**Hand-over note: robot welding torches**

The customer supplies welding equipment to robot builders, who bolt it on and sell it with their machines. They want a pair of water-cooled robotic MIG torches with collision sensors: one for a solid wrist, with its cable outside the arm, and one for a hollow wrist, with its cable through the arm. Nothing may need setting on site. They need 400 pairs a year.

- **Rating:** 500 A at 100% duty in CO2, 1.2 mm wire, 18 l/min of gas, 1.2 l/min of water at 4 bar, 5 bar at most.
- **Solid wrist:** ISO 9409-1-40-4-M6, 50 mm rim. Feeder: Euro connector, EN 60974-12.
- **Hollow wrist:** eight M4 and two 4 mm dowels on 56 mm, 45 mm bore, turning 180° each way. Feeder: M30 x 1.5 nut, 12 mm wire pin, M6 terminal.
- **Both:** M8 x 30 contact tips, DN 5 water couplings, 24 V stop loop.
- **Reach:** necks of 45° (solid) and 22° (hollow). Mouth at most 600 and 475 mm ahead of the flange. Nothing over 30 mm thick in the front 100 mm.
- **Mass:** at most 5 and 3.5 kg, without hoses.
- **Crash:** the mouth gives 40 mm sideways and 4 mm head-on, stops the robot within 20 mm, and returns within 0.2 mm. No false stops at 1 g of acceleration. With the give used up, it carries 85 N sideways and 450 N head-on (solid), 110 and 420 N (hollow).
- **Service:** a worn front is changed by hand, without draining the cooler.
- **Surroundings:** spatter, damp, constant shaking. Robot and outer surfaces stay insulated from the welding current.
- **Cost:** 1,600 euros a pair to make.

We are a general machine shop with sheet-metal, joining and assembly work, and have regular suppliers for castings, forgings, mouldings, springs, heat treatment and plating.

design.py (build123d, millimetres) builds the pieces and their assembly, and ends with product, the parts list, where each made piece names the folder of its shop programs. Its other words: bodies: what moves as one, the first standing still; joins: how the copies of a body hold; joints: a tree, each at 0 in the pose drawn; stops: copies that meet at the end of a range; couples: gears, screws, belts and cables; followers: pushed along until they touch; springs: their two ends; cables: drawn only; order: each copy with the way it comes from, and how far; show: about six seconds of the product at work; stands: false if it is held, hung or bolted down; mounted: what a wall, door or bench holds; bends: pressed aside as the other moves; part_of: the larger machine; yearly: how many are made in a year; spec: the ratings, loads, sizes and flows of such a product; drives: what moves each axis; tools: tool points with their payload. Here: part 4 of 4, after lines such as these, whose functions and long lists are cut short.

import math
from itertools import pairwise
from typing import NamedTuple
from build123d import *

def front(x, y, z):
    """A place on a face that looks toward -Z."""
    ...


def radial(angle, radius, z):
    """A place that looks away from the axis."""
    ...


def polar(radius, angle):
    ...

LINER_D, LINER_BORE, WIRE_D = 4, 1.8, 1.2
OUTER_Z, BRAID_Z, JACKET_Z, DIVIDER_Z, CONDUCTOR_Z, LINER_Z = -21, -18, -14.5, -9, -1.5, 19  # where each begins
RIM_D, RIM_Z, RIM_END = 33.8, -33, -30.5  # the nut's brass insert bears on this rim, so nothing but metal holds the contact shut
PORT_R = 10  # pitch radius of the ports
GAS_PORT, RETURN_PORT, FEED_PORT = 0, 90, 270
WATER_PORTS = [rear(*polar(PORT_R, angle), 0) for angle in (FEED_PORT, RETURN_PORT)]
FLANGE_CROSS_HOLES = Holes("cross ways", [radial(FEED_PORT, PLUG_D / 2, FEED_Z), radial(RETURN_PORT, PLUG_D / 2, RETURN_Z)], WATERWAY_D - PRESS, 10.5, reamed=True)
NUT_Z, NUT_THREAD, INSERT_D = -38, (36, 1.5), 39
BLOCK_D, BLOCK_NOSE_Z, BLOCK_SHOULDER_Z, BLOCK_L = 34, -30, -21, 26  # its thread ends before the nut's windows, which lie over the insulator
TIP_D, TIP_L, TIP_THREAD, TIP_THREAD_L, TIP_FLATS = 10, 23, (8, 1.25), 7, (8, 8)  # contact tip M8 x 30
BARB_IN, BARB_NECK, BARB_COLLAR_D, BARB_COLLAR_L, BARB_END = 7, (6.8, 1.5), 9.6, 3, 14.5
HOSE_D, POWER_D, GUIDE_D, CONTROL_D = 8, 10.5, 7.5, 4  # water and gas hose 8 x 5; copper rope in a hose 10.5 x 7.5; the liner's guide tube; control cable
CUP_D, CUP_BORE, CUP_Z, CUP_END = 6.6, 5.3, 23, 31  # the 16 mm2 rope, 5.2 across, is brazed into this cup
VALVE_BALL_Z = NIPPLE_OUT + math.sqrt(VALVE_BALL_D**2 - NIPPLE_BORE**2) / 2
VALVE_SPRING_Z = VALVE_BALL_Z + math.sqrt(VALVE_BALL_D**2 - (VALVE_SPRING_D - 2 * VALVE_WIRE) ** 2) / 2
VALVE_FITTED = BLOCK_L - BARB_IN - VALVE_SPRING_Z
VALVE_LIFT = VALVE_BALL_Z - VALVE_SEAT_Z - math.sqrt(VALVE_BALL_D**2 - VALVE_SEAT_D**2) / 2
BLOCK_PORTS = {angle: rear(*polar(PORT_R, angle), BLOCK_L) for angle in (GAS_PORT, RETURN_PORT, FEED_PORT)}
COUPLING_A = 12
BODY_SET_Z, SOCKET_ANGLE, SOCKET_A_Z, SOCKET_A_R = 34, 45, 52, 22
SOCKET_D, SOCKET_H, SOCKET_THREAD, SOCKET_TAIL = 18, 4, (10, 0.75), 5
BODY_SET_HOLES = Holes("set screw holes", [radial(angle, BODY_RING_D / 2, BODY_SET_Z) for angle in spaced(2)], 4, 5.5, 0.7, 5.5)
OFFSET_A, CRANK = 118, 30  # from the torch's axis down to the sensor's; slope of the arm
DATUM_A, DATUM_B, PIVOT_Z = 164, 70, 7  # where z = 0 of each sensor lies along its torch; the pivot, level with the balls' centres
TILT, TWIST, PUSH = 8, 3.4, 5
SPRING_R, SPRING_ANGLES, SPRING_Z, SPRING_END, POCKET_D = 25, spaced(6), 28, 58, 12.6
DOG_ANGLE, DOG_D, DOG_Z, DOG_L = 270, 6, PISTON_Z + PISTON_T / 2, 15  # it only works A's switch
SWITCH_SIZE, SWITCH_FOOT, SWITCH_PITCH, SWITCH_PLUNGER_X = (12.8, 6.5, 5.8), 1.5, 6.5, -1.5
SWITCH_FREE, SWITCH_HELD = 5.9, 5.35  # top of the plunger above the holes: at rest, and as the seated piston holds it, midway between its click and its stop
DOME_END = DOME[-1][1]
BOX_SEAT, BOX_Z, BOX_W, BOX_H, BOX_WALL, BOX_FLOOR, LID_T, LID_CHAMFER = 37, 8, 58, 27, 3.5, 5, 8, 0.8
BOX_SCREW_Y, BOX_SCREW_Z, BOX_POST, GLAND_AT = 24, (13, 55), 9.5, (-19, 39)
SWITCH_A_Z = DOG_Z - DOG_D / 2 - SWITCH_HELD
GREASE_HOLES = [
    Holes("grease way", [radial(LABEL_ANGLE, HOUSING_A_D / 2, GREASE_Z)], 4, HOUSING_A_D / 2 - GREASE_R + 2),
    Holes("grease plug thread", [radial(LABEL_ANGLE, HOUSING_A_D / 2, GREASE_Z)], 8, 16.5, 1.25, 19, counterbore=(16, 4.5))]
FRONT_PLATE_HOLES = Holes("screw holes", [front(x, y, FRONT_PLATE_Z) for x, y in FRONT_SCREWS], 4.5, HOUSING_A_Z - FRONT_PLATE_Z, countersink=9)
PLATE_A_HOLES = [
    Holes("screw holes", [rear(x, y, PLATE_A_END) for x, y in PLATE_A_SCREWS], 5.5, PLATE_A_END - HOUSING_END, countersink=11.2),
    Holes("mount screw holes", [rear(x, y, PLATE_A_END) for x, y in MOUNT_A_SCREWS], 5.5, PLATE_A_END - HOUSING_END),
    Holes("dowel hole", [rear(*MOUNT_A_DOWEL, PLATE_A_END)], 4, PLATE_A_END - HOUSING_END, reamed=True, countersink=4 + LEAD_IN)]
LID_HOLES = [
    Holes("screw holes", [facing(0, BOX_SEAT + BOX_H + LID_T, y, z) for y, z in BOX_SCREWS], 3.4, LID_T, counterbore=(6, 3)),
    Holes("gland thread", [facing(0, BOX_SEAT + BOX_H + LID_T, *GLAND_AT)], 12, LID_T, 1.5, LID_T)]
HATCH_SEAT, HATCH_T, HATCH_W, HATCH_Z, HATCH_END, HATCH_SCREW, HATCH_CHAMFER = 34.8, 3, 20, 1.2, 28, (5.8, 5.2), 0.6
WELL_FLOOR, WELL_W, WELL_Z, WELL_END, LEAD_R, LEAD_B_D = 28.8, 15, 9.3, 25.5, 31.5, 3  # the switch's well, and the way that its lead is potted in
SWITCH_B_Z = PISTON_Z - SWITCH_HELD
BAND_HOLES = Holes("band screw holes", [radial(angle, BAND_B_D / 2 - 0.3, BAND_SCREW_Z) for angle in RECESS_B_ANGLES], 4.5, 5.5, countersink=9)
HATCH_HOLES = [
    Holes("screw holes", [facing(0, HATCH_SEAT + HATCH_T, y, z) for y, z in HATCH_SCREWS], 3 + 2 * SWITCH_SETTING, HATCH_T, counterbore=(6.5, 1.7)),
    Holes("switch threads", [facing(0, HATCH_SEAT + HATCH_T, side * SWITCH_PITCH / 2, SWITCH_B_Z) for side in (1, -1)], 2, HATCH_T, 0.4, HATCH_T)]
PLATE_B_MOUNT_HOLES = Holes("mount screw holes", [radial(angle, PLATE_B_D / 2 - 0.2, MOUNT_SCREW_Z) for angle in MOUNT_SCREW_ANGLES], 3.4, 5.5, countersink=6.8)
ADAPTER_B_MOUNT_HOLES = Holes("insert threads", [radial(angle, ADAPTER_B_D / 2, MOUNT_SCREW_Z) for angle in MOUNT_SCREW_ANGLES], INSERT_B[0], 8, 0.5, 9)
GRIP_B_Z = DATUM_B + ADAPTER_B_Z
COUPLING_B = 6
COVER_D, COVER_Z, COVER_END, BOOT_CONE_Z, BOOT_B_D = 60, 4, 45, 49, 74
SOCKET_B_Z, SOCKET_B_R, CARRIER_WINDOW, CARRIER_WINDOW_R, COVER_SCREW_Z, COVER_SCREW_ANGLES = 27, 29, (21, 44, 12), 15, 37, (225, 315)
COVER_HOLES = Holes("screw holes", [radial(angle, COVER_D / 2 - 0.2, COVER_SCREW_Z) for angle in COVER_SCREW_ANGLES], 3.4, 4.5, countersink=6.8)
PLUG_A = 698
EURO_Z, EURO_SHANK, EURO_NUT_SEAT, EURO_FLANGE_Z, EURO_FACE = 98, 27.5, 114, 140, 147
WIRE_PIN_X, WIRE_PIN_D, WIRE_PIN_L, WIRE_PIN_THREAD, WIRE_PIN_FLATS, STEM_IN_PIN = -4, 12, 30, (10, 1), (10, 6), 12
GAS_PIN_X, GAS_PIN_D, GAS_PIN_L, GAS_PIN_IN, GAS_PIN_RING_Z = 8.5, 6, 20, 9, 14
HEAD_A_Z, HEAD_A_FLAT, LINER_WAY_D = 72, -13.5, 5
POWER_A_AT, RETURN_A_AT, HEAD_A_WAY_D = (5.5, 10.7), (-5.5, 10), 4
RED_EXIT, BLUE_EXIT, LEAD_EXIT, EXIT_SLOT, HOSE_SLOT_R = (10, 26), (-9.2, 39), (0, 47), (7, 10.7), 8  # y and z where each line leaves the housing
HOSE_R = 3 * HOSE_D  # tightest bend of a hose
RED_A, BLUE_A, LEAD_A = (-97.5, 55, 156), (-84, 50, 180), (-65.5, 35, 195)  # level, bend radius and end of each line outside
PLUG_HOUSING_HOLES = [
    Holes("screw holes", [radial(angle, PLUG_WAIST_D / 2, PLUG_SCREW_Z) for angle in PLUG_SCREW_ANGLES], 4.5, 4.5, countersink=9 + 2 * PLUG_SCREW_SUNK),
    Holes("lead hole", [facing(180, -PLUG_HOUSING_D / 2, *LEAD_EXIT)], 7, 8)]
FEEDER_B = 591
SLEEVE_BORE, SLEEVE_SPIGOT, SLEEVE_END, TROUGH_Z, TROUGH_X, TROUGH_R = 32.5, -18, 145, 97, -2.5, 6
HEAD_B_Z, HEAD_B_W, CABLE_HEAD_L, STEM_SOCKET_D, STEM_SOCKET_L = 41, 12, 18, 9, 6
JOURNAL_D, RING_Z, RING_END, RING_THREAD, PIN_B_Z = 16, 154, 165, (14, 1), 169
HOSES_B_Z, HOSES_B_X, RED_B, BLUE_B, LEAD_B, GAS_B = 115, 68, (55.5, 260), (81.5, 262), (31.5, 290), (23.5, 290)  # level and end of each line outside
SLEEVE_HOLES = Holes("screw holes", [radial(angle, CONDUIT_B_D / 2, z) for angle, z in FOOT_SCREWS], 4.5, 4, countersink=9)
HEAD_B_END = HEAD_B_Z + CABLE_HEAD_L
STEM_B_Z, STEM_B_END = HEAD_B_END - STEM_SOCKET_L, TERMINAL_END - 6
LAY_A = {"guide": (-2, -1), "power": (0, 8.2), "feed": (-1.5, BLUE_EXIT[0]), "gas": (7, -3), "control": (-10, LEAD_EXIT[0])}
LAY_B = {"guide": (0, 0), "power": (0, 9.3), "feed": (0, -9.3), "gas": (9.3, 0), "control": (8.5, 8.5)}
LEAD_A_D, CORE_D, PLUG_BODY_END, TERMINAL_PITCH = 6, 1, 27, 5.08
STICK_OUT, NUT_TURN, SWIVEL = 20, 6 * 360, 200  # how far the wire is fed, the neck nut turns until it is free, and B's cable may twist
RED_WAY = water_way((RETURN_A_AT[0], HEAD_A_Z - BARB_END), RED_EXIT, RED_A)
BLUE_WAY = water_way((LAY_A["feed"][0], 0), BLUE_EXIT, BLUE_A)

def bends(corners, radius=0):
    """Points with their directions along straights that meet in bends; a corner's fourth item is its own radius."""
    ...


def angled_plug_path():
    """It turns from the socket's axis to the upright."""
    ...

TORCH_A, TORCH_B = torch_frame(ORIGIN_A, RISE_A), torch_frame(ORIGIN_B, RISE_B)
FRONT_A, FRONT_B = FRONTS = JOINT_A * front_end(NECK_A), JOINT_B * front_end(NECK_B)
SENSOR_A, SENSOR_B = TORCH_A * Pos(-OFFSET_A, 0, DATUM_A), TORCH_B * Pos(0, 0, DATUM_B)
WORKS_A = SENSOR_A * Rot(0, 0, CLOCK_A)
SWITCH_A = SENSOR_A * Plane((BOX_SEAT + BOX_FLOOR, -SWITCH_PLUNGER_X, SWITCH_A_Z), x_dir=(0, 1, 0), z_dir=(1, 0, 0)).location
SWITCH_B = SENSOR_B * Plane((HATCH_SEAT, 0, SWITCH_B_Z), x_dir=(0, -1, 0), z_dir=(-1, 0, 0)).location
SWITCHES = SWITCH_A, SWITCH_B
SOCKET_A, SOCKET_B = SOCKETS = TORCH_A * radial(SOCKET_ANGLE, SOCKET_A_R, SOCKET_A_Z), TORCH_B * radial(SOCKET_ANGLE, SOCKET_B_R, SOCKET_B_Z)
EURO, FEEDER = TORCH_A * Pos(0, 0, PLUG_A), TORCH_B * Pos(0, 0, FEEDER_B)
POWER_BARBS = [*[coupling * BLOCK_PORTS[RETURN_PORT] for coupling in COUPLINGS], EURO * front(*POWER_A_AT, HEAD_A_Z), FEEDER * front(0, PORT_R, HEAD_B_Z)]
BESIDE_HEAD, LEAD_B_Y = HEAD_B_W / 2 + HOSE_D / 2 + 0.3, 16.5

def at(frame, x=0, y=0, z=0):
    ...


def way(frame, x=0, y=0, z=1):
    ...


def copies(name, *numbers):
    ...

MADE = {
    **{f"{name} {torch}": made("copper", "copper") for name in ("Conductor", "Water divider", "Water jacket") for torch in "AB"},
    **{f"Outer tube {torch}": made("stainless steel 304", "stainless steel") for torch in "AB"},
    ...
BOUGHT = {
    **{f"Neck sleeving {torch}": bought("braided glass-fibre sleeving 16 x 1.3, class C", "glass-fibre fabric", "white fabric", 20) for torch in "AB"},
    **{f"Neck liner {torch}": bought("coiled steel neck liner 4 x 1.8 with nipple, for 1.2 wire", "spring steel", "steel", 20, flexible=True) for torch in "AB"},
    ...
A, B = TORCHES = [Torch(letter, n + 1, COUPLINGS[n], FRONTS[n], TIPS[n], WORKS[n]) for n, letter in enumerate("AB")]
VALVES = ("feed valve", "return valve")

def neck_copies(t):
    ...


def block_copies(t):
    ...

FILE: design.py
BODIES = {
    "wrist": ["Sensor housing A-1", "Sensor housing B-1"],
    "A torch": [*block_copies(A), "Output shaft-1", "Stub key-1", "Bracket-1", "Pinch screw-1", "Stub screw-1", "Clamp saddle-1", "Clamp cap-1",
                *copies("Clamp screw", 1, 2), *copies("Saddle screw", 1, 2), *copies("Saddle dowel", 1, 2), "Body sleeve-1", *copies("Body set screw", 1, 2), "Angled plug-1",
                "Conduit A-1", *copies("Conduit grip A", 1, 2, 3, 4), "Conduit nut-1", "Rear collar-1", "Plug housing-1", *copies("Plug screw", 1, 2), "Cable head A-1",
                "Head stopper-1", "Euro body-1", "Liner stud-1", *copies("Tie screw", 1, 2), "Gas pin-1", "Gas pin O-ring-1", "Liner nipple-1", "Wire pin-1",
                *copies("Hose barb", 5, 6), "Hose clamp-5", "Hose ferrule-1", "Power barb-3", "Power O-ring-3", "Power ferrule-3", "Guide barb-3", "Return guard-1",
                "Feed guard-1", "Red marker sleeve-1", "Blue marker sleeve-1", "Grommet-1", *copies("Quick nipple", 1, 2), *copies("Nipple ferrule", 1, 2),
                "Plug ring-2", "Plug body-2"],
    "B torch": [*block_copies(B), "Carrier-1", "Barb sleeve-1", "Lock ring-1", "Front cover-1", *copies("Cover screw", 1, 2), "Plug ring-1", "Plug body-1"],
    "B cable": ["Conduit B-1", "Feeder sleeve-1", *copies("Sleeve screw", 1, 2), "Cable head B-1", "Power stem B-1", "Power pin-1", "Terminal washer-1", "Terminal screw-1",
                "Contact ring-1", "Liner nipple-2", "Wire pin-2", "Hose barb-7", "Hose clamp-6", "Power barb-4", "Power O-ring-4", "Power ferrule-4", "Guide barb-4",
                *copies("Quick nipple", 3, 4, 5), *copies("Nipple ferrule", 3, 4, 5), "Red dust cap-1", "Blue dust cap-1", "Plug ring-3", "Plug body-3"],
    "A neck": neck_copies(A),
    "B neck": [*neck_copies(B), "Seat collar-1"],
    "A piston": ["Piston-1", "Switch dog-1"],
    "B piston": ["Piston-2"],
    "Euro nut": ["Euro nut-1"],
    "feeder nut": ["Feeder nut-1"],
    **{t.body("nut"): [t.one("Neck nut"), t.one("Nut insert")] for t in TORCHES},
    **{t.body(body): [t.one(name)] for t in TORCHES for body, name in (("plunger", "Switch plunger"), ("wire", "Welding wire"))},
    **{t.body(valve): [ball] for t in TORCHES for valve, ball in zip(VALVES, t.some("Valve ball", 2))},
}


def joins(t):
    flange, head, block, outer = t.one("Neck flange"), t.one("Neck head"), t.one("Current block"), t.one("Outer tube")
    return [
        *[[t.one(tube_name), flange, "solder"] for tube_name in ("Conductor", "Water divider", "Water jacket")],
        *[[t.one(tube_name), head, "solder"] for tube_name in ("Conductor", "Water jacket")],
        *[[copy, flange, "press"] for name in ("Flange stopper", "Valve nipple", "Neck dowel") for copy in t.some(name, 2)],
        *[[t.one("Neck bush"), other, "glue"] for other in (flange, outer)],
        [t.one("Nut snap ring"), t.one("Neck bush"), "snap"], [t.one("Nut insert"), t.one("Neck nut"), "press"],
        [t.one("Nozzle seat"), outer, "solder"],
        *[[t.one("Seat insulator"), t.one(name), "glue"] for name in ("Water jacket", "Nozzle seat")],  # ceramic cement
        *[[t.one(name), block, "press"] for name in ("Block stopper", "Key pin", "Body insulator")],
        *[[copy, t.one("Sensor housing"), "press"] for copy in (*t.some("Seat ball", 3), *t.some("Stop dowel", 2))],
        [t.one("Plate pin"), t.one("Tilt plate"), "press"], [t.one("Mount dowel"), t.one("Rear plate"), "press"]]


JOINS = [
    *joins(A), *joins(B),
    *[[f"{ferrule}-{n}", f"{barb}-{n}", "crimp"] for ferrule, barb, count in (("Power ferrule", "Power barb", 4), ("Nipple ferrule", "Quick nipple", 5))
      for n in range(1, count + 1)],
    *[[clamp, barb, "crimp"] for clamp, barb in zip(copies("Hose clamp", *range(1, 7)), copies("Hose barb", 1, 2, 3, 4, 5, 7))], ["Hose ferrule-1", "Hose barb-6", "crimp"],
    *[[insert, "Wrist adapter A-1", "press"] for insert in copies("Adapter insert A", 1, 2, 3, 4)], ["Barb sleeve-1", "Carrier-1", "glue"],
    *[[dowel, "Bracket-1", "press"] for dowel in copies("Saddle dowel", 1, 2)],
    ["Stub key-1", "Output shaft-1", "press"], ["Bracket-1", "Output shaft-1", "clamp"],
    ["Clamp cap-1", "Body insulator A-1", "clamp"], ["Grommet-1", "Plug housing-1", "press"],
    ["Angled plug-1", "Sensor socket-1", "press"], ["Plug ring-1", "Sensor socket-2", "press"],  # each plug locks in its socket by its own catch or thread
    ["Head stopper-1", "Cable head A-1", "press"], ["Liner stud-1", "Euro body-1", "solder"], ["Gas pin-1", "Euro body-1", "press"],
    ["Seat collar-1", "Outer tube B-1", "solder"], ["Dust boot B-1", "Sensor housing B-1", "snap"],
    ["Feeder sleeve-1", "Conduit B-1", "glue"], ["Power stem B-1", "Cable head B-1", "solder"], ["Power pin-1", "Power stem B-1", "clamp"],
    *[["Red marker sleeve-1", held, "press"] for held in ("Return guard-1", "Nipple ferrule-1")],  # both sleeves are shrunk on by heat
    *[["Blue marker sleeve-1", held, "press"] for held in ("Feed guard-1", "Nipple ferrule-2")],
    ["Return guard-1", "Plug housing-1", "glue"], ["Feed guard-1", "Plug housing-1", "glue"],  # potted into their slots
    ["Red dust cap-1", "Quick nipple-3", "press"], ["Blue dust cap-1", "Quick nipple-4", "press"]]


def joint(name, kind, on, moves, frame, **more):
    return {"name": name, "type": kind, "on": on, "moves": moves, "at": at(frame), "axis": way(frame), **more}


def joints(t):
    """The torch yields about its sensor's pivot, and along its axis; either lifts the piston, which lets the switch open."""
    return [
        joint(t.body("push"), "slide", "wrist", t.body("piston"), t.works * Pos(0, 0, DOG_Z), range=[0, PUSH]),
        joint(t.body("crash"), "ball", t.body("piston"), t.body("torch"), t.works * Pos(0, 0, PIVOT_Z),
              range={"tilt": [-TILT, TILT], "lean": [-TILT, TILT], "turn": [-TWIST, TWIST]}, holds_by=[t.one("Dome nut"), t.one("Piston")]),
        joint(t.body("switch"), "slide", "wrist", t.body("plunger"), SWITCHES[t.n - 1] * Pos(SWITCH_PLUNGER_X, SWITCH_HELD, SWITCH_SIZE[2] / 2) * Rot(-90, 0, 0),
              range=[0, SWITCH_FREE - SWITCH_HELD]),
        joint(t.body("neck"), "slide", t.body("torch"), t.body("neck"), t.coupling * front(0, 0, 0), range=[0, LINER_Z - BLOCK_NOSE_Z], comes_out=True),
        joint(t.body("nut"), "hinge", t.body("neck"), t.body("nut"), t.coupling * front(0, 0, RIM_Z), range=[0, NUT_TURN]),
        *[joint(t.body(valve), "slide", t.body("torch"), t.body(valve), t.coupling * port * Pos(0, 0, VALVE_BALL_Z), range=[-VALVE_LIFT, 0])
          for valve, port in zip(VALVES, WATER_PORTS)],
        joint(t.body("wire"), "slide", t.body("neck"), t.body("wire"), t.tip, range=[0, STICK_OUT], comes_out=True)]  # the end of an endless wire


def followers(t):
    return [
        {"joint": t.body("push"), "between": [t.one("Tilt plate"), *t.some("Seat ball", 3)], "toward": -1},
        {"joint": t.body("switch"), "between": [t.one("Switch plunger"), "Switch dog-1" if t is A else t.one("Piston")], "toward": 1},
        *[{"joint": t.body(valve), "between": [ball, nipple], "toward": -1} for valve, ball, nipple in zip(VALVES, t.some("Valve ball", 2), t.some("Valve nipple", 2))]]

def springs(t):
    return [
        *[{"copy": copy, "from": [t.body("piston"), at(t.works, *polar(SPRING_R, angle), SPRING_Z)], "to": ["wrist", at(t.works, *polar(SPRING_R, angle), SPRING_END)]}
          for copy, angle in zip(t.some("Sensor spring", 6), SPRING_ANGLES)],
        *[{"copy": copy, "from": [t.body(valve), at(t.coupling * port, z=VALVE_SPRING_Z)], "to": [t.body("torch"), at(t.coupling * port, z=VALVE_SPRING_Z + VALVE_FITTED)]}
          for copy, valve, port in zip(t.some("Valve spring", 2), VALVES, WATER_PORTS)]]


def stops(t):
    return [
        {"joint": t.body("push"), "at": 0, "between": [t.one("Tilt plate"), t.some("Seat ball", 3)[0]]},
        {"joint": t.body("push"), "at": PUSH, "between": [t.one("Piston"), t.one("Rear plate")]}]


def flows(t):
    """From the block's barbs through the neck; two turns of the nut shut the water valves, with the nipples still sealed."""
    feed, back, gas = (at(t.coupling * BLOCK_PORTS[port], z=BARB_END - 1) for port in (FEED_PORT, RETURN_PORT, GAS_PORT))
    return [{"of": "water", "bar": 5, "in": feed, "out": back, "open": {t.body("nut"): 0}, "shut": {t.body("nut"): 2 * 360}},
            {"of": "argon", "bar": 0.5, "in": gas, "out": at(t.tip, 5.5, 0, TIP_L - 1)}]


# ---------------------------------------------------------------- Hoses and leads
def cable(d, finish, frame, corners, bodies):
    """bodies: each body that carries the line, with the z up to which it does."""
    points = bends(corners, 3.3 * d)
    return {"d": d, "finish": finish, "through": [[next(body for body, end in bodies if place.Z <= end), at(frame, *place), way(frame, *heading)] for place, heading in points]}


def shifted(corners, z):
    return [(corner[0], corner[1], corner[2] + z, *corner[3:]) for corner in corners]


def laid_a(line, port, *rear_end):
    """From its barb on the block, into its place in conduit A, and on to its end in the plug."""
    start = COUPLING_A + BLOCK_L + (CUP_END if line == "power" else BARB_END)
    return [(*port, start), (*port, start + 4), (*LAY_A[line], 84), (*LAY_A[line], PLUG_A), *shifted(rear_end, PLUG_A)]


def laid_b(line, port, *rear_end):
    start = COUPLING_B + BLOCK_L + (CUP_END if line == "power" else BARB_END)
    return [(*port, start), (*port, start + 2), (*LAY_B[line], start + 12), (*LAY_B[line], FEEDER_B), *shifted(rear_end, FEEDER_B)]


def hose_b(y, end):
    level, z = end
    return [(0, y, HOSES_B_Z, HOSE_R), (HOSES_B_X, y, HOSES_B_Z), (HOSES_B_X, y, z - 27), (level, y, z - 9), (level, y, z)]


GAS_AT, POWER_AT, FEED_AT, HEAD_A_TIPS, HEAD_B_TIPS = polar(PORT_R, GAS_PORT), polar(PORT_R, RETURN_PORT), polar(PORT_R, FEED_PORT), HEAD_A_Z - BARB_END, HEAD_B_Z - BARB_END
ON_A, ON_B, ON_WRIST = [("A torch", math.inf)], [("B torch", DATUM_B + DOME_END), ("B cable", math.inf)], [("wrist", math.inf)]
PLUG_A_END = (radial(SOCKET_ANGLE, SOCKET_A_R + SOCKET_H, SOCKET_A_Z) * Pos(angled_plug_path() @ 1)).position
GLAND_Z, LEAD_A_END, LEAD_B_END = DATUM_A + GLAND_AT[1], BOX_SEAT + BOX_H - 4, WELL_Z + 0.5
GUIDE_A, GUIDE_B = laid_a("guide", (0, 0), (WIRE_PIN_X, 0, 40), (WIRE_PIN_X, 0, HEAD_A_TIPS)), laid_b("guide", (0, 0), (0, 0, HEAD_B_TIPS))
TERMINALS = (-TERMINAL_PITCH, TERMINAL_PITCH)  # common and normally open: closed while the piston is seated

# Welding rail: the power source gives 500 A at 40 V (100% duty in CO2) to the Euro body, or to the power pin and its stem. It passes cable head, power barbs and rope, current
#   block, neck flange, conductor and jacket, head, holder and tip to the wire, and comes back through the work. Nozzle, outer tube, body and mount are insulated from it.
#   B's terminal and the screws under it are bare, and lie inside the feeder's guard. The source has the overload trip; its cooler's flow switch stops it if the water fails.
# Control rail: the robot controller gives a fused 24 V at 0.1 A to the plug of the control cable (4 x 0.34 mm2). It passes the socket on the body and the sensor lead to the
#   switch, and comes back to the stop input. The seated piston holds the switch closed, so a crash of 2 degrees or a broken wire stops the robot. There is no motor or encoder.
# Water: 1.2 l/min at 4 bar from the blue nipple, forward inside the divider, back inside the jacket and along the power cable to the red nipple.
# Gas: 18 l/min round the neck's liner, and out through holder and diffuser.
# The power cable is 16 mm2 of copper rope, brazed into the cups of two power barbs, inside the return hose; its 270 W a metre warm the water 3 K a metre.
#   It is drawn as one line from cup to cup
# The lines are tied into a bundle every 100 mm, which takes any pull off the control cable's ends; the ties are left out
CABLES = [
    cable(GUIDE_D, "white plastic", TORCH_A, GUIDE_A, ON_A),
    cable(LINER_D, "steel", TORCH_A, [(0, 0, COUPLING_A + LINER_Z), *GUIDE_A[1:-1], (WIRE_PIN_X, 0, PLUG_A + EURO_FACE)], ON_A),  # the coiled liner, inside its guide tube
    cable(POWER_D, "black rubber", TORCH_A, laid_a("power", POWER_AT, (*POWER_A_AT, 30), (*POWER_A_AT, HEAD_A_Z - CUP_END)), ON_A),
    cable(HOSE_D, "black rubber", TORCH_A, laid_a("gas", GAS_AT, (*LAY_A["gas"], 35), (GAS_PIN_X, 0, 55), (GAS_PIN_X, 0, EURO_Z - BARB_END)), ON_A),
    cable(HOSE_D, "#2c3f9a rubber", TORCH_A, laid_a("feed", FEED_AT, *BLUE_WAY[1:]), ON_A),
    cable(HOSE_D, "#a82430 rubber", EURO, RED_WAY, ON_A),
    cable(CONTROL_D, "black rubber", TORCH_A, [
        (*polar(14.8, SOCKET_ANGLE), SOCKET_A_Z + 1), (*polar(15, SOCKET_ANGLE), 66), *[(*polar(16.5, angle), z) for angle, z in ((58, 75), (80, 83), (103, 90), (128, 97))],
        (-11.5, 4.5, 110), (*LAY_A["control"], 120),
        *shifted([(*LAY_A["control"], LEAD_EXIT[1], 3 * CONTROL_D), (LEAD_A[0], *LEAD_EXIT, LEAD_A[1]), (LEAD_A[0], LEAD_EXIT[0], LEAD_A[2])], PLUG_A)], ON_A),
    cable(LEAD_A_D, "black rubber", TORCH_A, [
        tuple(PLUG_A_END), (52, PLUG_A_END.Y, SOCKET_A_Z + 3, 22), (52, -29, SOCKET_A_Z - 3, 22), (4, -29, 42), (4, -29, 120), (4, -27, GLAND_Z - 35),
        (4, GLAND_AT[0], GLAND_Z), (LEAD_A_END - OFFSET_A, GLAND_AT[0], GLAND_Z)], [("A torch", 140), *ON_WRIST]),
    *[cable(CORE_D, finish, SENSOR_A, [(LEAD_A_END, GLAND_AT[0] + y / 5, GLAND_AT[1]), (53, GLAND_AT[0] + y / 5, GLAND_AT[1]), (53, y - SWITCH_PLUNGER_X, SWITCH_A_Z - 4),
                                       (BOX_SEAT + BOX_FLOOR + 3.5, y - SWITCH_PLUNGER_X, SWITCH_A_Z - 4)], ON_WRIST)
      for y, finish in zip(TERMINALS, ("brown rubber", "blue rubber"))],

    cable(GUIDE_D, "white plastic", TORCH_B, GUIDE_B, ON_B),
    cable(LINER_D, "steel", TORCH_B, [(0, 0, COUPLING_B + LINER_Z), (0, 0, FEEDER_B + PIN_B_Z)], ON_B),
    cable(POWER_D, "black rubber", TORCH_B, laid_b("power", POWER_AT, (*POWER_AT, 7), (*POWER_AT, HEAD_B_Z - CUP_END)), ON_B),
    cable(HOSE_D, "#f2f2f2 plastic", TORCH_B, laid_b("gas", GAS_AT, (BESIDE_HEAD, 0, 20), (BESIDE_HEAD, 0, TROUGH_Z + 2), (GAS_B[0], 0, TROUGH_Z + 21),
                                                     (GAS_B[0], 0, GAS_B[1])), ON_B),
    cable(HOSE_D, "#93b7d3 plastic", TORCH_B, laid_b("feed", FEED_AT, (0, -BESIDE_HEAD, 20), *hose_b(-BESIDE_HEAD, BLUE_B)), ON_B),
    cable(HOSE_D, "#d79ba5 plastic", FEEDER, [(0, PORT_R, HEAD_B_END + BARB_END), *hose_b(PORT_R, RED_B)], [("B cable", math.inf)]),
    cable(CONTROL_D, "black rubber", TORCH_B, [
        *[(*polar(SOCKET_B_R - SOCKET_TAIL - 0.8, SOCKET_ANGLE), z) for z in (SOCKET_B_Z + 3, 35.5)], (*LAY_B["control"], 51), (*LAY_B["control"], FEEDER_B),
        *shifted([(*LAY_B["control"], TROUGH_Z + 1), (13, LEAD_B_Y, TROUGH_Z + 10), (LEAD_B[0], LEAD_B_Y, TROUGH_Z + 20), (LEAD_B[0], LEAD_B_Y, LEAD_B[1])], FEEDER_B)], ON_B),
    cable(LEAD_B_D, "black rubber", TORCH_B, [(43.5, 39.5, SOCKET_B_Z + 1), (LEAD_R, 0, COVER_END - 2), (LEAD_R, 0, DATUM_B + LEAD_B_END)],
          [("B torch", COVER_END), *ON_WRIST]),
    *[cable(CORE_D, finish, SENSOR_B, [(LEAD_R, y / 7, LEAD_B_END), (HATCH_SEAT - SWITCH_SIZE[2] / 2, y, SWITCH_B_Z - 5)], ON_WRIST)
      for y, finish in zip(TERMINALS, ("brown rubber", "blue rubber"))],
]


# ---------------------------------------------------------------- Order of assembly
def put(names, frame=None, travel=0, x=0, y=0, z=1, **more):
    """One step; it comes from the frame's +Z unless another way is given."""
    return {"put": [names] if isinstance(names, str) else list(names), **({"from": way(frame, x, y, z), "travel": travel} if frame else {}), **more}


def put_each(name, frame, places, travel, first=1):
    """Each copy comes along its own hole."""
    return [put(f"{name}-{n}", frame * place, travel) for n, place in enumerate(places, first)]


def put_halves(names, frame, travel, **more):
    return [put(name, frame, travel, x=side, z=0, **more) for name, side in zip(names, (1, -1))]


def group(name, *steps):
    return {"group": name, "steps": list(steps)}


def neck_steps(t):
    """Tubes and sleeving are nested while straight, then filled and bent as one; the steps begin with that bent set.
    Flange and head are each silver-soldered in one heat, from rings of filler laid in their sockets, and leak-tested.
    Nut and bush meanwhile wait 110 mm up the straight, behind a wet wrap; then they are slid home, and the bush is bonded."""
    return group(
        t.body("neck"),
        put(map(t.one, ("Conductor", "Water divider", "Water jacket", "Outer tube"))), put(t.one("Neck sleeving"), along=t.one("Water jacket")),
        *[put(t.one(name), t.coupling, 45) for name in ("Nut snap ring", "Neck nut", "Nut insert", "Neck bush")],
        group(t.body("flange"), put(t.one("Neck flange")), *put_each("Flange stopper", t.coupling, FLANGE_CROSS_HOLES.places, 10, 2 * t.n - 1)),
        put(f"@{t.body('flange')}", t.coupling, 40), put(t.one("Neck head"), t.front, 20), put([*t.some("Valve nipple", 2), *t.some("Neck dowel", 2)], t.coupling, 20),
        *([put("Seat collar-1", t.front, 50)] if t is B else []),
        *[put(t.one(name), t.front, 80) for name in ("Nozzle seat", "Seat insulator", "Gas diffuser", "Tip holder", "Contact tip", "Gas nozzle")],
        put([*t.some("Water O-ring", 2), t.one("Gas O-ring")], t.coupling, 20),
        put(t.one("Neck liner"), in_place="threaded"))


def power_end(n):
    """The power cable is brazed and crimped on the bench. It is screwed into the block by turning the loose cable, and the bare cable head is spun onto its other end."""
    place = POWER_BARBS[n - 1]
    return [group(f"power end {n}", put(f"Power barb-{n}"), put(f"Power ferrule-{n}", place, 30), put(f"Power O-ring-{n}", place, 10, z=-1)), put(f"@power end {n}", place, 45)]


def block_steps(t):
    return group(
        t.body("block"),
        put(t.one("Current block")), put(t.one("Block stopper"), t.coupling, 10, x=1, z=0),
        put(t.some("Valve ball", 2), t.coupling, 25), put(t.some("Valve spring", 2), t.coupling, 25),
        put(t.some("Hose barb", 2), t.coupling, 30), put(t.one("Guide barb"), t.coupling, 30), *power_end(t.n), put(t.some("Hose clamp", 2), t.coupling, 30),
        put(t.one("Body insulator"), t.coupling, 85), put(t.one("Key pin"), t.coupling, 15, x=1, z=0))


def switch_step(t):
    return put(map(t.one, ("Switch case", "Switch plunger", "Switch terminals")), SWITCHES[t.n - 1], 30)


def seat_step(t):
    return put([*t.some("Seat ball", 3), *t.some("Stop dowel", 2)], t.works, 65)


ORDER = [
    put("Sensor housing A-1"), seat_step(A),
    group("A output", put("Output shaft-1"), put("Tilt plate-1", SENSOR_A, 20), put("Plate pin-1", WORKS_A, 12, x=1, z=0), put("Dome nut-1", SENSOR_A, 15)),
    put("@A output", SENSOR_A, 125), put("Piston-1", SENSOR_A, 45), put("Switch dog-1", SENSOR_A, 25, x=1, z=0), put(A.some("Sensor spring", 6), SENSOR_A, 40),
    group("A rear plate", put("Rear plate A-1"), put("Mount dowel A-1", SENSOR_A, 15)),
    put("@A rear plate", SENSOR_A, 20), *put_each("Rear plate screw", SENSOR_A, PLATE_A_HOLES[0].places, 25),
    put("Dust boot A-1", SENSOR_A, 50, z=-1), put("Front plate-1", SENSOR_A, 50, z=-1), *put_each("Front plate screw", SENSOR_A, FRONT_PLATE_HOLES.places, 15),
    *put_each("Grease plug", SENSOR_A, GREASE_HOLES[1].places, 20),
    put("Switch box-1", SENSOR_A, 20, x=1, z=0), switch_step(A), put(copies("Switch screw A", 1, 2), SWITCH_A, 35),
    put("Box lid-1", SENSOR_A, 10, x=1, z=0), *put_each("Box screw", SENSOR_A, LID_HOLES[0].places, 45), put("Cable gland-1", SENSOR_A, 12, x=1, z=0),
    group("A adapter", put("Wrist adapter A-1"), put(copies("Adapter insert A", 1, 2, 3, 4), SENSOR_A, 10)),
    put("Stub key-1", SENSOR_A, 8, x=-1, z=0), put("Bracket-1", TORCH_A, 25, z=-1), put("Stub screw-1", TORCH_A, 30, z=-1), put("Pinch screw-1", TORCH_A, 30, y=1, z=0),
    put(copies("Saddle dowel", 1, 2), TORCH_A, 15, x=1, z=0), put("Clamp saddle-1", TORCH_A, 15, x=1, z=0), put(copies("Saddle screw", 1, 2), TORCH_A, 45, x=1, z=0),
    block_steps(A),
    # The cable head is wider than the conduit, so it goes on after it; collar and plug housing wait on the conduit until the plug is made up.
    group("A body", put("@A block"), put("Body sleeve-1", TORCH_A, 50), *put_each("Body set screw", TORCH_A, BODY_SET_HOLES.places, 10),
          put("Sensor socket-1", SOCKET_A, 12), put("Conduit A-1", TORCH_A, 12), *put_halves(copies("Conduit grip A", 1, 2), TORCH_A, 25), put("Conduit nut-1", TORCH_A, 590),
          put("Rear collar-1", TORCH_A, 45),
          group("A cable head", put("Cable head A-1"), put("Head stopper-1", EURO, 10, x=-1, z=0),
                put("Hose barb-5", EURO, 25, z=-1), put("Guide barb-3", EURO, 25, z=-1), *power_end(3), put("Hose clamp-5", EURO, 30, z=-1)),
          group("Euro plug", put("Euro body-1"), put("Liner stud-1", EURO, 15), put("Gas pin-1", EURO, 15), put("Gas pin O-ring-1", EURO, 12), put("Hose barb-6", EURO, 15, z=-1),
                put("Hose ferrule-1", EURO, 20, z=-1), put("Euro nut-1", EURO, 85, z=-1), put("@A cable head", EURO, 25, z=-1), put(copies("Tie screw", 1, 2), EURO, 75),
                put("Liner nipple-1", EURO, 20), put("Wire pin-1", EURO, 25),
                put("Plug housing-1", EURO, 65, z=-1), put("Grommet-1", EURO, 10, x=-1, z=0), *put_each("Plug screw", EURO, PLUG_HOUSING_HOLES[0].places, 15)),
          *put_halves(copies("Conduit grip A", 3, 4), TORCH_A, 25, aside={"Rear collar-1": way(TORCH_A, z=-30)}), put("@Euro plug", EURO, 20),
          put(["Return guard-1", "Feed guard-1"], in_place="threaded"), put(["Red marker sleeve-1", "Blue marker sleeve-1"], EURO, 20),
          put(copies("Nipple ferrule", 1, 2), EURO, 20), put(copies("Quick nipple", 1, 2), EURO, 20), put(["Plug body-2", "Plug ring-2"], EURO, 20)),
    put("@A body", TORCH_A, 40, x=1, z=0), put("Clamp cap-1", TORCH_A, 30, x=1, z=0), put(copies("Clamp screw", 1, 2), TORCH_A, 35, x=1, z=0), put("Angled plug-1", SOCKET_A, 10),
    neck_steps(A), put("@A neck", TORCH_A, 55, z=-1), put("Welding wire-1", FRONT_A, 30),
    put("@A adapter", SENSOR_A, 10), put(copies("Adapter screw A", 1, 2, 3, 4), SENSOR_A, 85, z=-1),

    group("B hatch", put("Switch hatch-1"), switch_step(B), put(copies("Switch screw B", 1, 2), SWITCH_B, 15)),
    block_steps(B),
    group("B conduit", put("Conduit B-1"), *put_halves(copies("Conduit grip B", 1, 2), TORCH_B, 30)),
    group("B cable head", put("Cable head B-1"), put("Power stem B-1", FEEDER, 12), put("Hose barb-7", FEEDER, 20), put("Hose clamp-6", FEEDER, 20),
          put("Guide barb-4", FEEDER, 25, z=-1), *power_end(4)),
    group("B adapter", put("Wrist adapter B-1"), *put_each("Adapter insert B", SENSOR_B, ADAPTER_B_MOUNT_HOLES.places, 10)),
    neck_steps(B),
    put("Sensor housing B-1", TORCH_B, 50, z=-1), seat_step(B), put("Tilt plate-2", SENSOR_B, 55), put("Carrier-1", TORCH_B, 40, z=-1),
    put("Plate pin-2", SENSOR_B, 25, x=1, z=0),  # through the switch's well
    put("Dome nut-2", SENSOR_B, 50), put("Piston-2", SENSOR_B, 45), put(B.some("Sensor spring", 6), SENSOR_B, 40),
    put("Rear plate B-1", SENSOR_B, 20), *put_each("Band screw", SENSOR_B, BAND_HOLES.places, 15), put("Mount dowel B-1", SENSOR_B, 15),
    put("@B hatch", SENSOR_B, 15, x=1, z=0), *put_each("Hatch screw", SENSOR_B, HATCH_HOLES[0].places, 12),
    put("Dust boot B-1", TORCH_B, 70, z=-1), put("Barb sleeve-1", TORCH_B, 50, z=-1),
    put("@B conduit", TORCH_B, 12), put("@B adapter", TORCH_B, 465), *put_each("Adapter screw B", SENSOR_B, PLATE_B_MOUNT_HOLES.places, 15), put("Feeder sleeve-1", FEEDER, 25),
    # The finished hose pack is drawn in from the front, its slim head first; the power pin is then clamped on from behind.
    put("@B cable head", path=[way(FEEDER, y=-PORT_R / 2, z=0), way(FEEDER, z=-FEEDER_B - STEM_B_END)]), put("@B block", TORCH_B, 65, z=-1), put("Lock ring-1", TORCH_B, 40, z=-1),
    put("Front cover-1", TORCH_B, 75, z=-1), *put_each("Cover screw", TORCH_B, COVER_HOLES.places, 12), put("Sensor socket-2", SOCKET_B, 12),
    put(["Plug ring-1", "Plug body-1"], SOCKET_B, 10),
    put("Power pin-1", FEEDER, 40), *put_each("Sleeve screw", FEEDER, SLEEVE_HOLES.places, 15),
    put("Terminal washer-1", FEEDER, 12, y=1, z=0), put("Terminal screw-1", FEEDER, 25, y=1, z=0),
    *[put(name, FEEDER, 45) for name in ("Feeder nut-1", "Contact ring-1", "Liner nipple-2", "Wire pin-2")],
    put(copies("Nipple ferrule", 3, 4, 5), FEEDER, 20), put(copies("Quick nipple", 3, 4, 5), FEEDER, 20), put(["Red dust cap-1", "Blue dust cap-1"], FEEDER, 45),
    put(["Plug body-3", "Plug ring-3"], FEEDER, 20),
    put("@B neck", TORCH_B, 55, z=-1), put("Welding wire-2", FRONT_B, 30),
]


def both(**moves):
    return {t.body(name.replace("_", ".")): value for t in TORCHES for name, value in moves.items()}


product = {
    "name": "Pair of water-cooled robotic MIG welding torches with collision sensors",
    "yearly": 400,
    "part_of": "welding robot",
    "stands": False,
    "mounted": ["Wrist adapter A-1", "Wrist adapter B-1"],  # each by the screws and dowels of its robot's flange
    "pieces": {**{name: {"folder": name.lower().replace(" ", "_"), **piece} for name, piece in MADE.items()}, **BOUGHT},
    "bodies": BODIES,
    "joins": JOINS,
    "joints": [
        *joints(A), *joints(B),
        joint("B swivel", "hinge", "wrist", "B cable", TORCH_B * Pos(0, 0, GRIP_B_Z), range=[-SWIVEL, SWIVEL], holds_by="load"),
        joint("Euro nut", "hinge", "A torch", "Euro nut", EURO * Pos(0, 0, EURO_FLANGE_Z)),
        joint("feeder nut", "hinge", "B cable", "feeder nut", FEEDER * Pos(0, 0, RING_Z))],
    "stops": [*stops(A), *stops(B)],
    "couples": [{"follows": t.body("neck"), "drive": t.body("nut"), "ratio": NUT_THREAD[1] / 360, "between": [t.one("Current block"), t.one("Nut insert")]} for t in TORCHES],
    "followers": [*followers(A), *followers(B)],
    "springs": [*springs(A), *springs(B)],
    "bends": [["Dust boot A-1", "Output shaft-1"], ["Dust boot B-1", "Front cover-1"], ["Dust boot B-1", "Carrier-1"]],
    "cables": CABLES,
    "drives": [],  # every axis is passive: the robot carries the torch, and the feeder pushes the wire
    "tools": [{"on": t.one("Contact tip"), "at": at(t.tip, z=TIP_L + 15), "payload_kg": 0} for t in TORCHES],
    "order": ORDER,
    "show": [
        {"move": both(wire=15), "seconds": 0.7},
        {"move": {**both(crash_tilt=TILT), "B swivel": 60}, "seconds": 0.8},
        {"move": {**both(crash_tilt=0, crash_lean=TILT), "B swivel": -60}, "seconds": 1},
        {"move": {**both(crash_lean=0, crash_turn=TWIST), "B swivel": 0}, "seconds": 0.7},
        {"move": both(crash_turn=0, wire=0), "seconds": 0.6},
        {"move": {**both(nut=NUT_TURN), "Euro nut": 360, "feeder nut": 360}, "seconds": 1.2},
        {"move": {**both(nut=0), "Euro nut": 0, "feeder nut": 0}, "seconds": 1}],
    "spec": {
        "grams": 7000,  # an estimate: 4 kg for torch A with its bracket and sensor, 3 kg for torch B
        "volts": 24,  # of the stop loop
        "loads": [{"on": t.one("Gas nozzle"), "newtons": newtons, "way": along}  # a crash from the side and one head-on, at the end of the sensor's stroke
                  for t, side, head_on in ((A, 85, 450), (B, 110, 420)) for newtons, along in ((side, [0, 1, 0]), (head_on, way(t.works)))],
        "flows": [*flows(A), *flows(B)],
        "mates": [["Wrist adapter A-1", "PCD 40"], ["Wrist adapter B-1", "PCD 56"], ["Euro nut-1", "M33x2"], ["Feeder nut-1", "M30x1.5"]],
    },
}
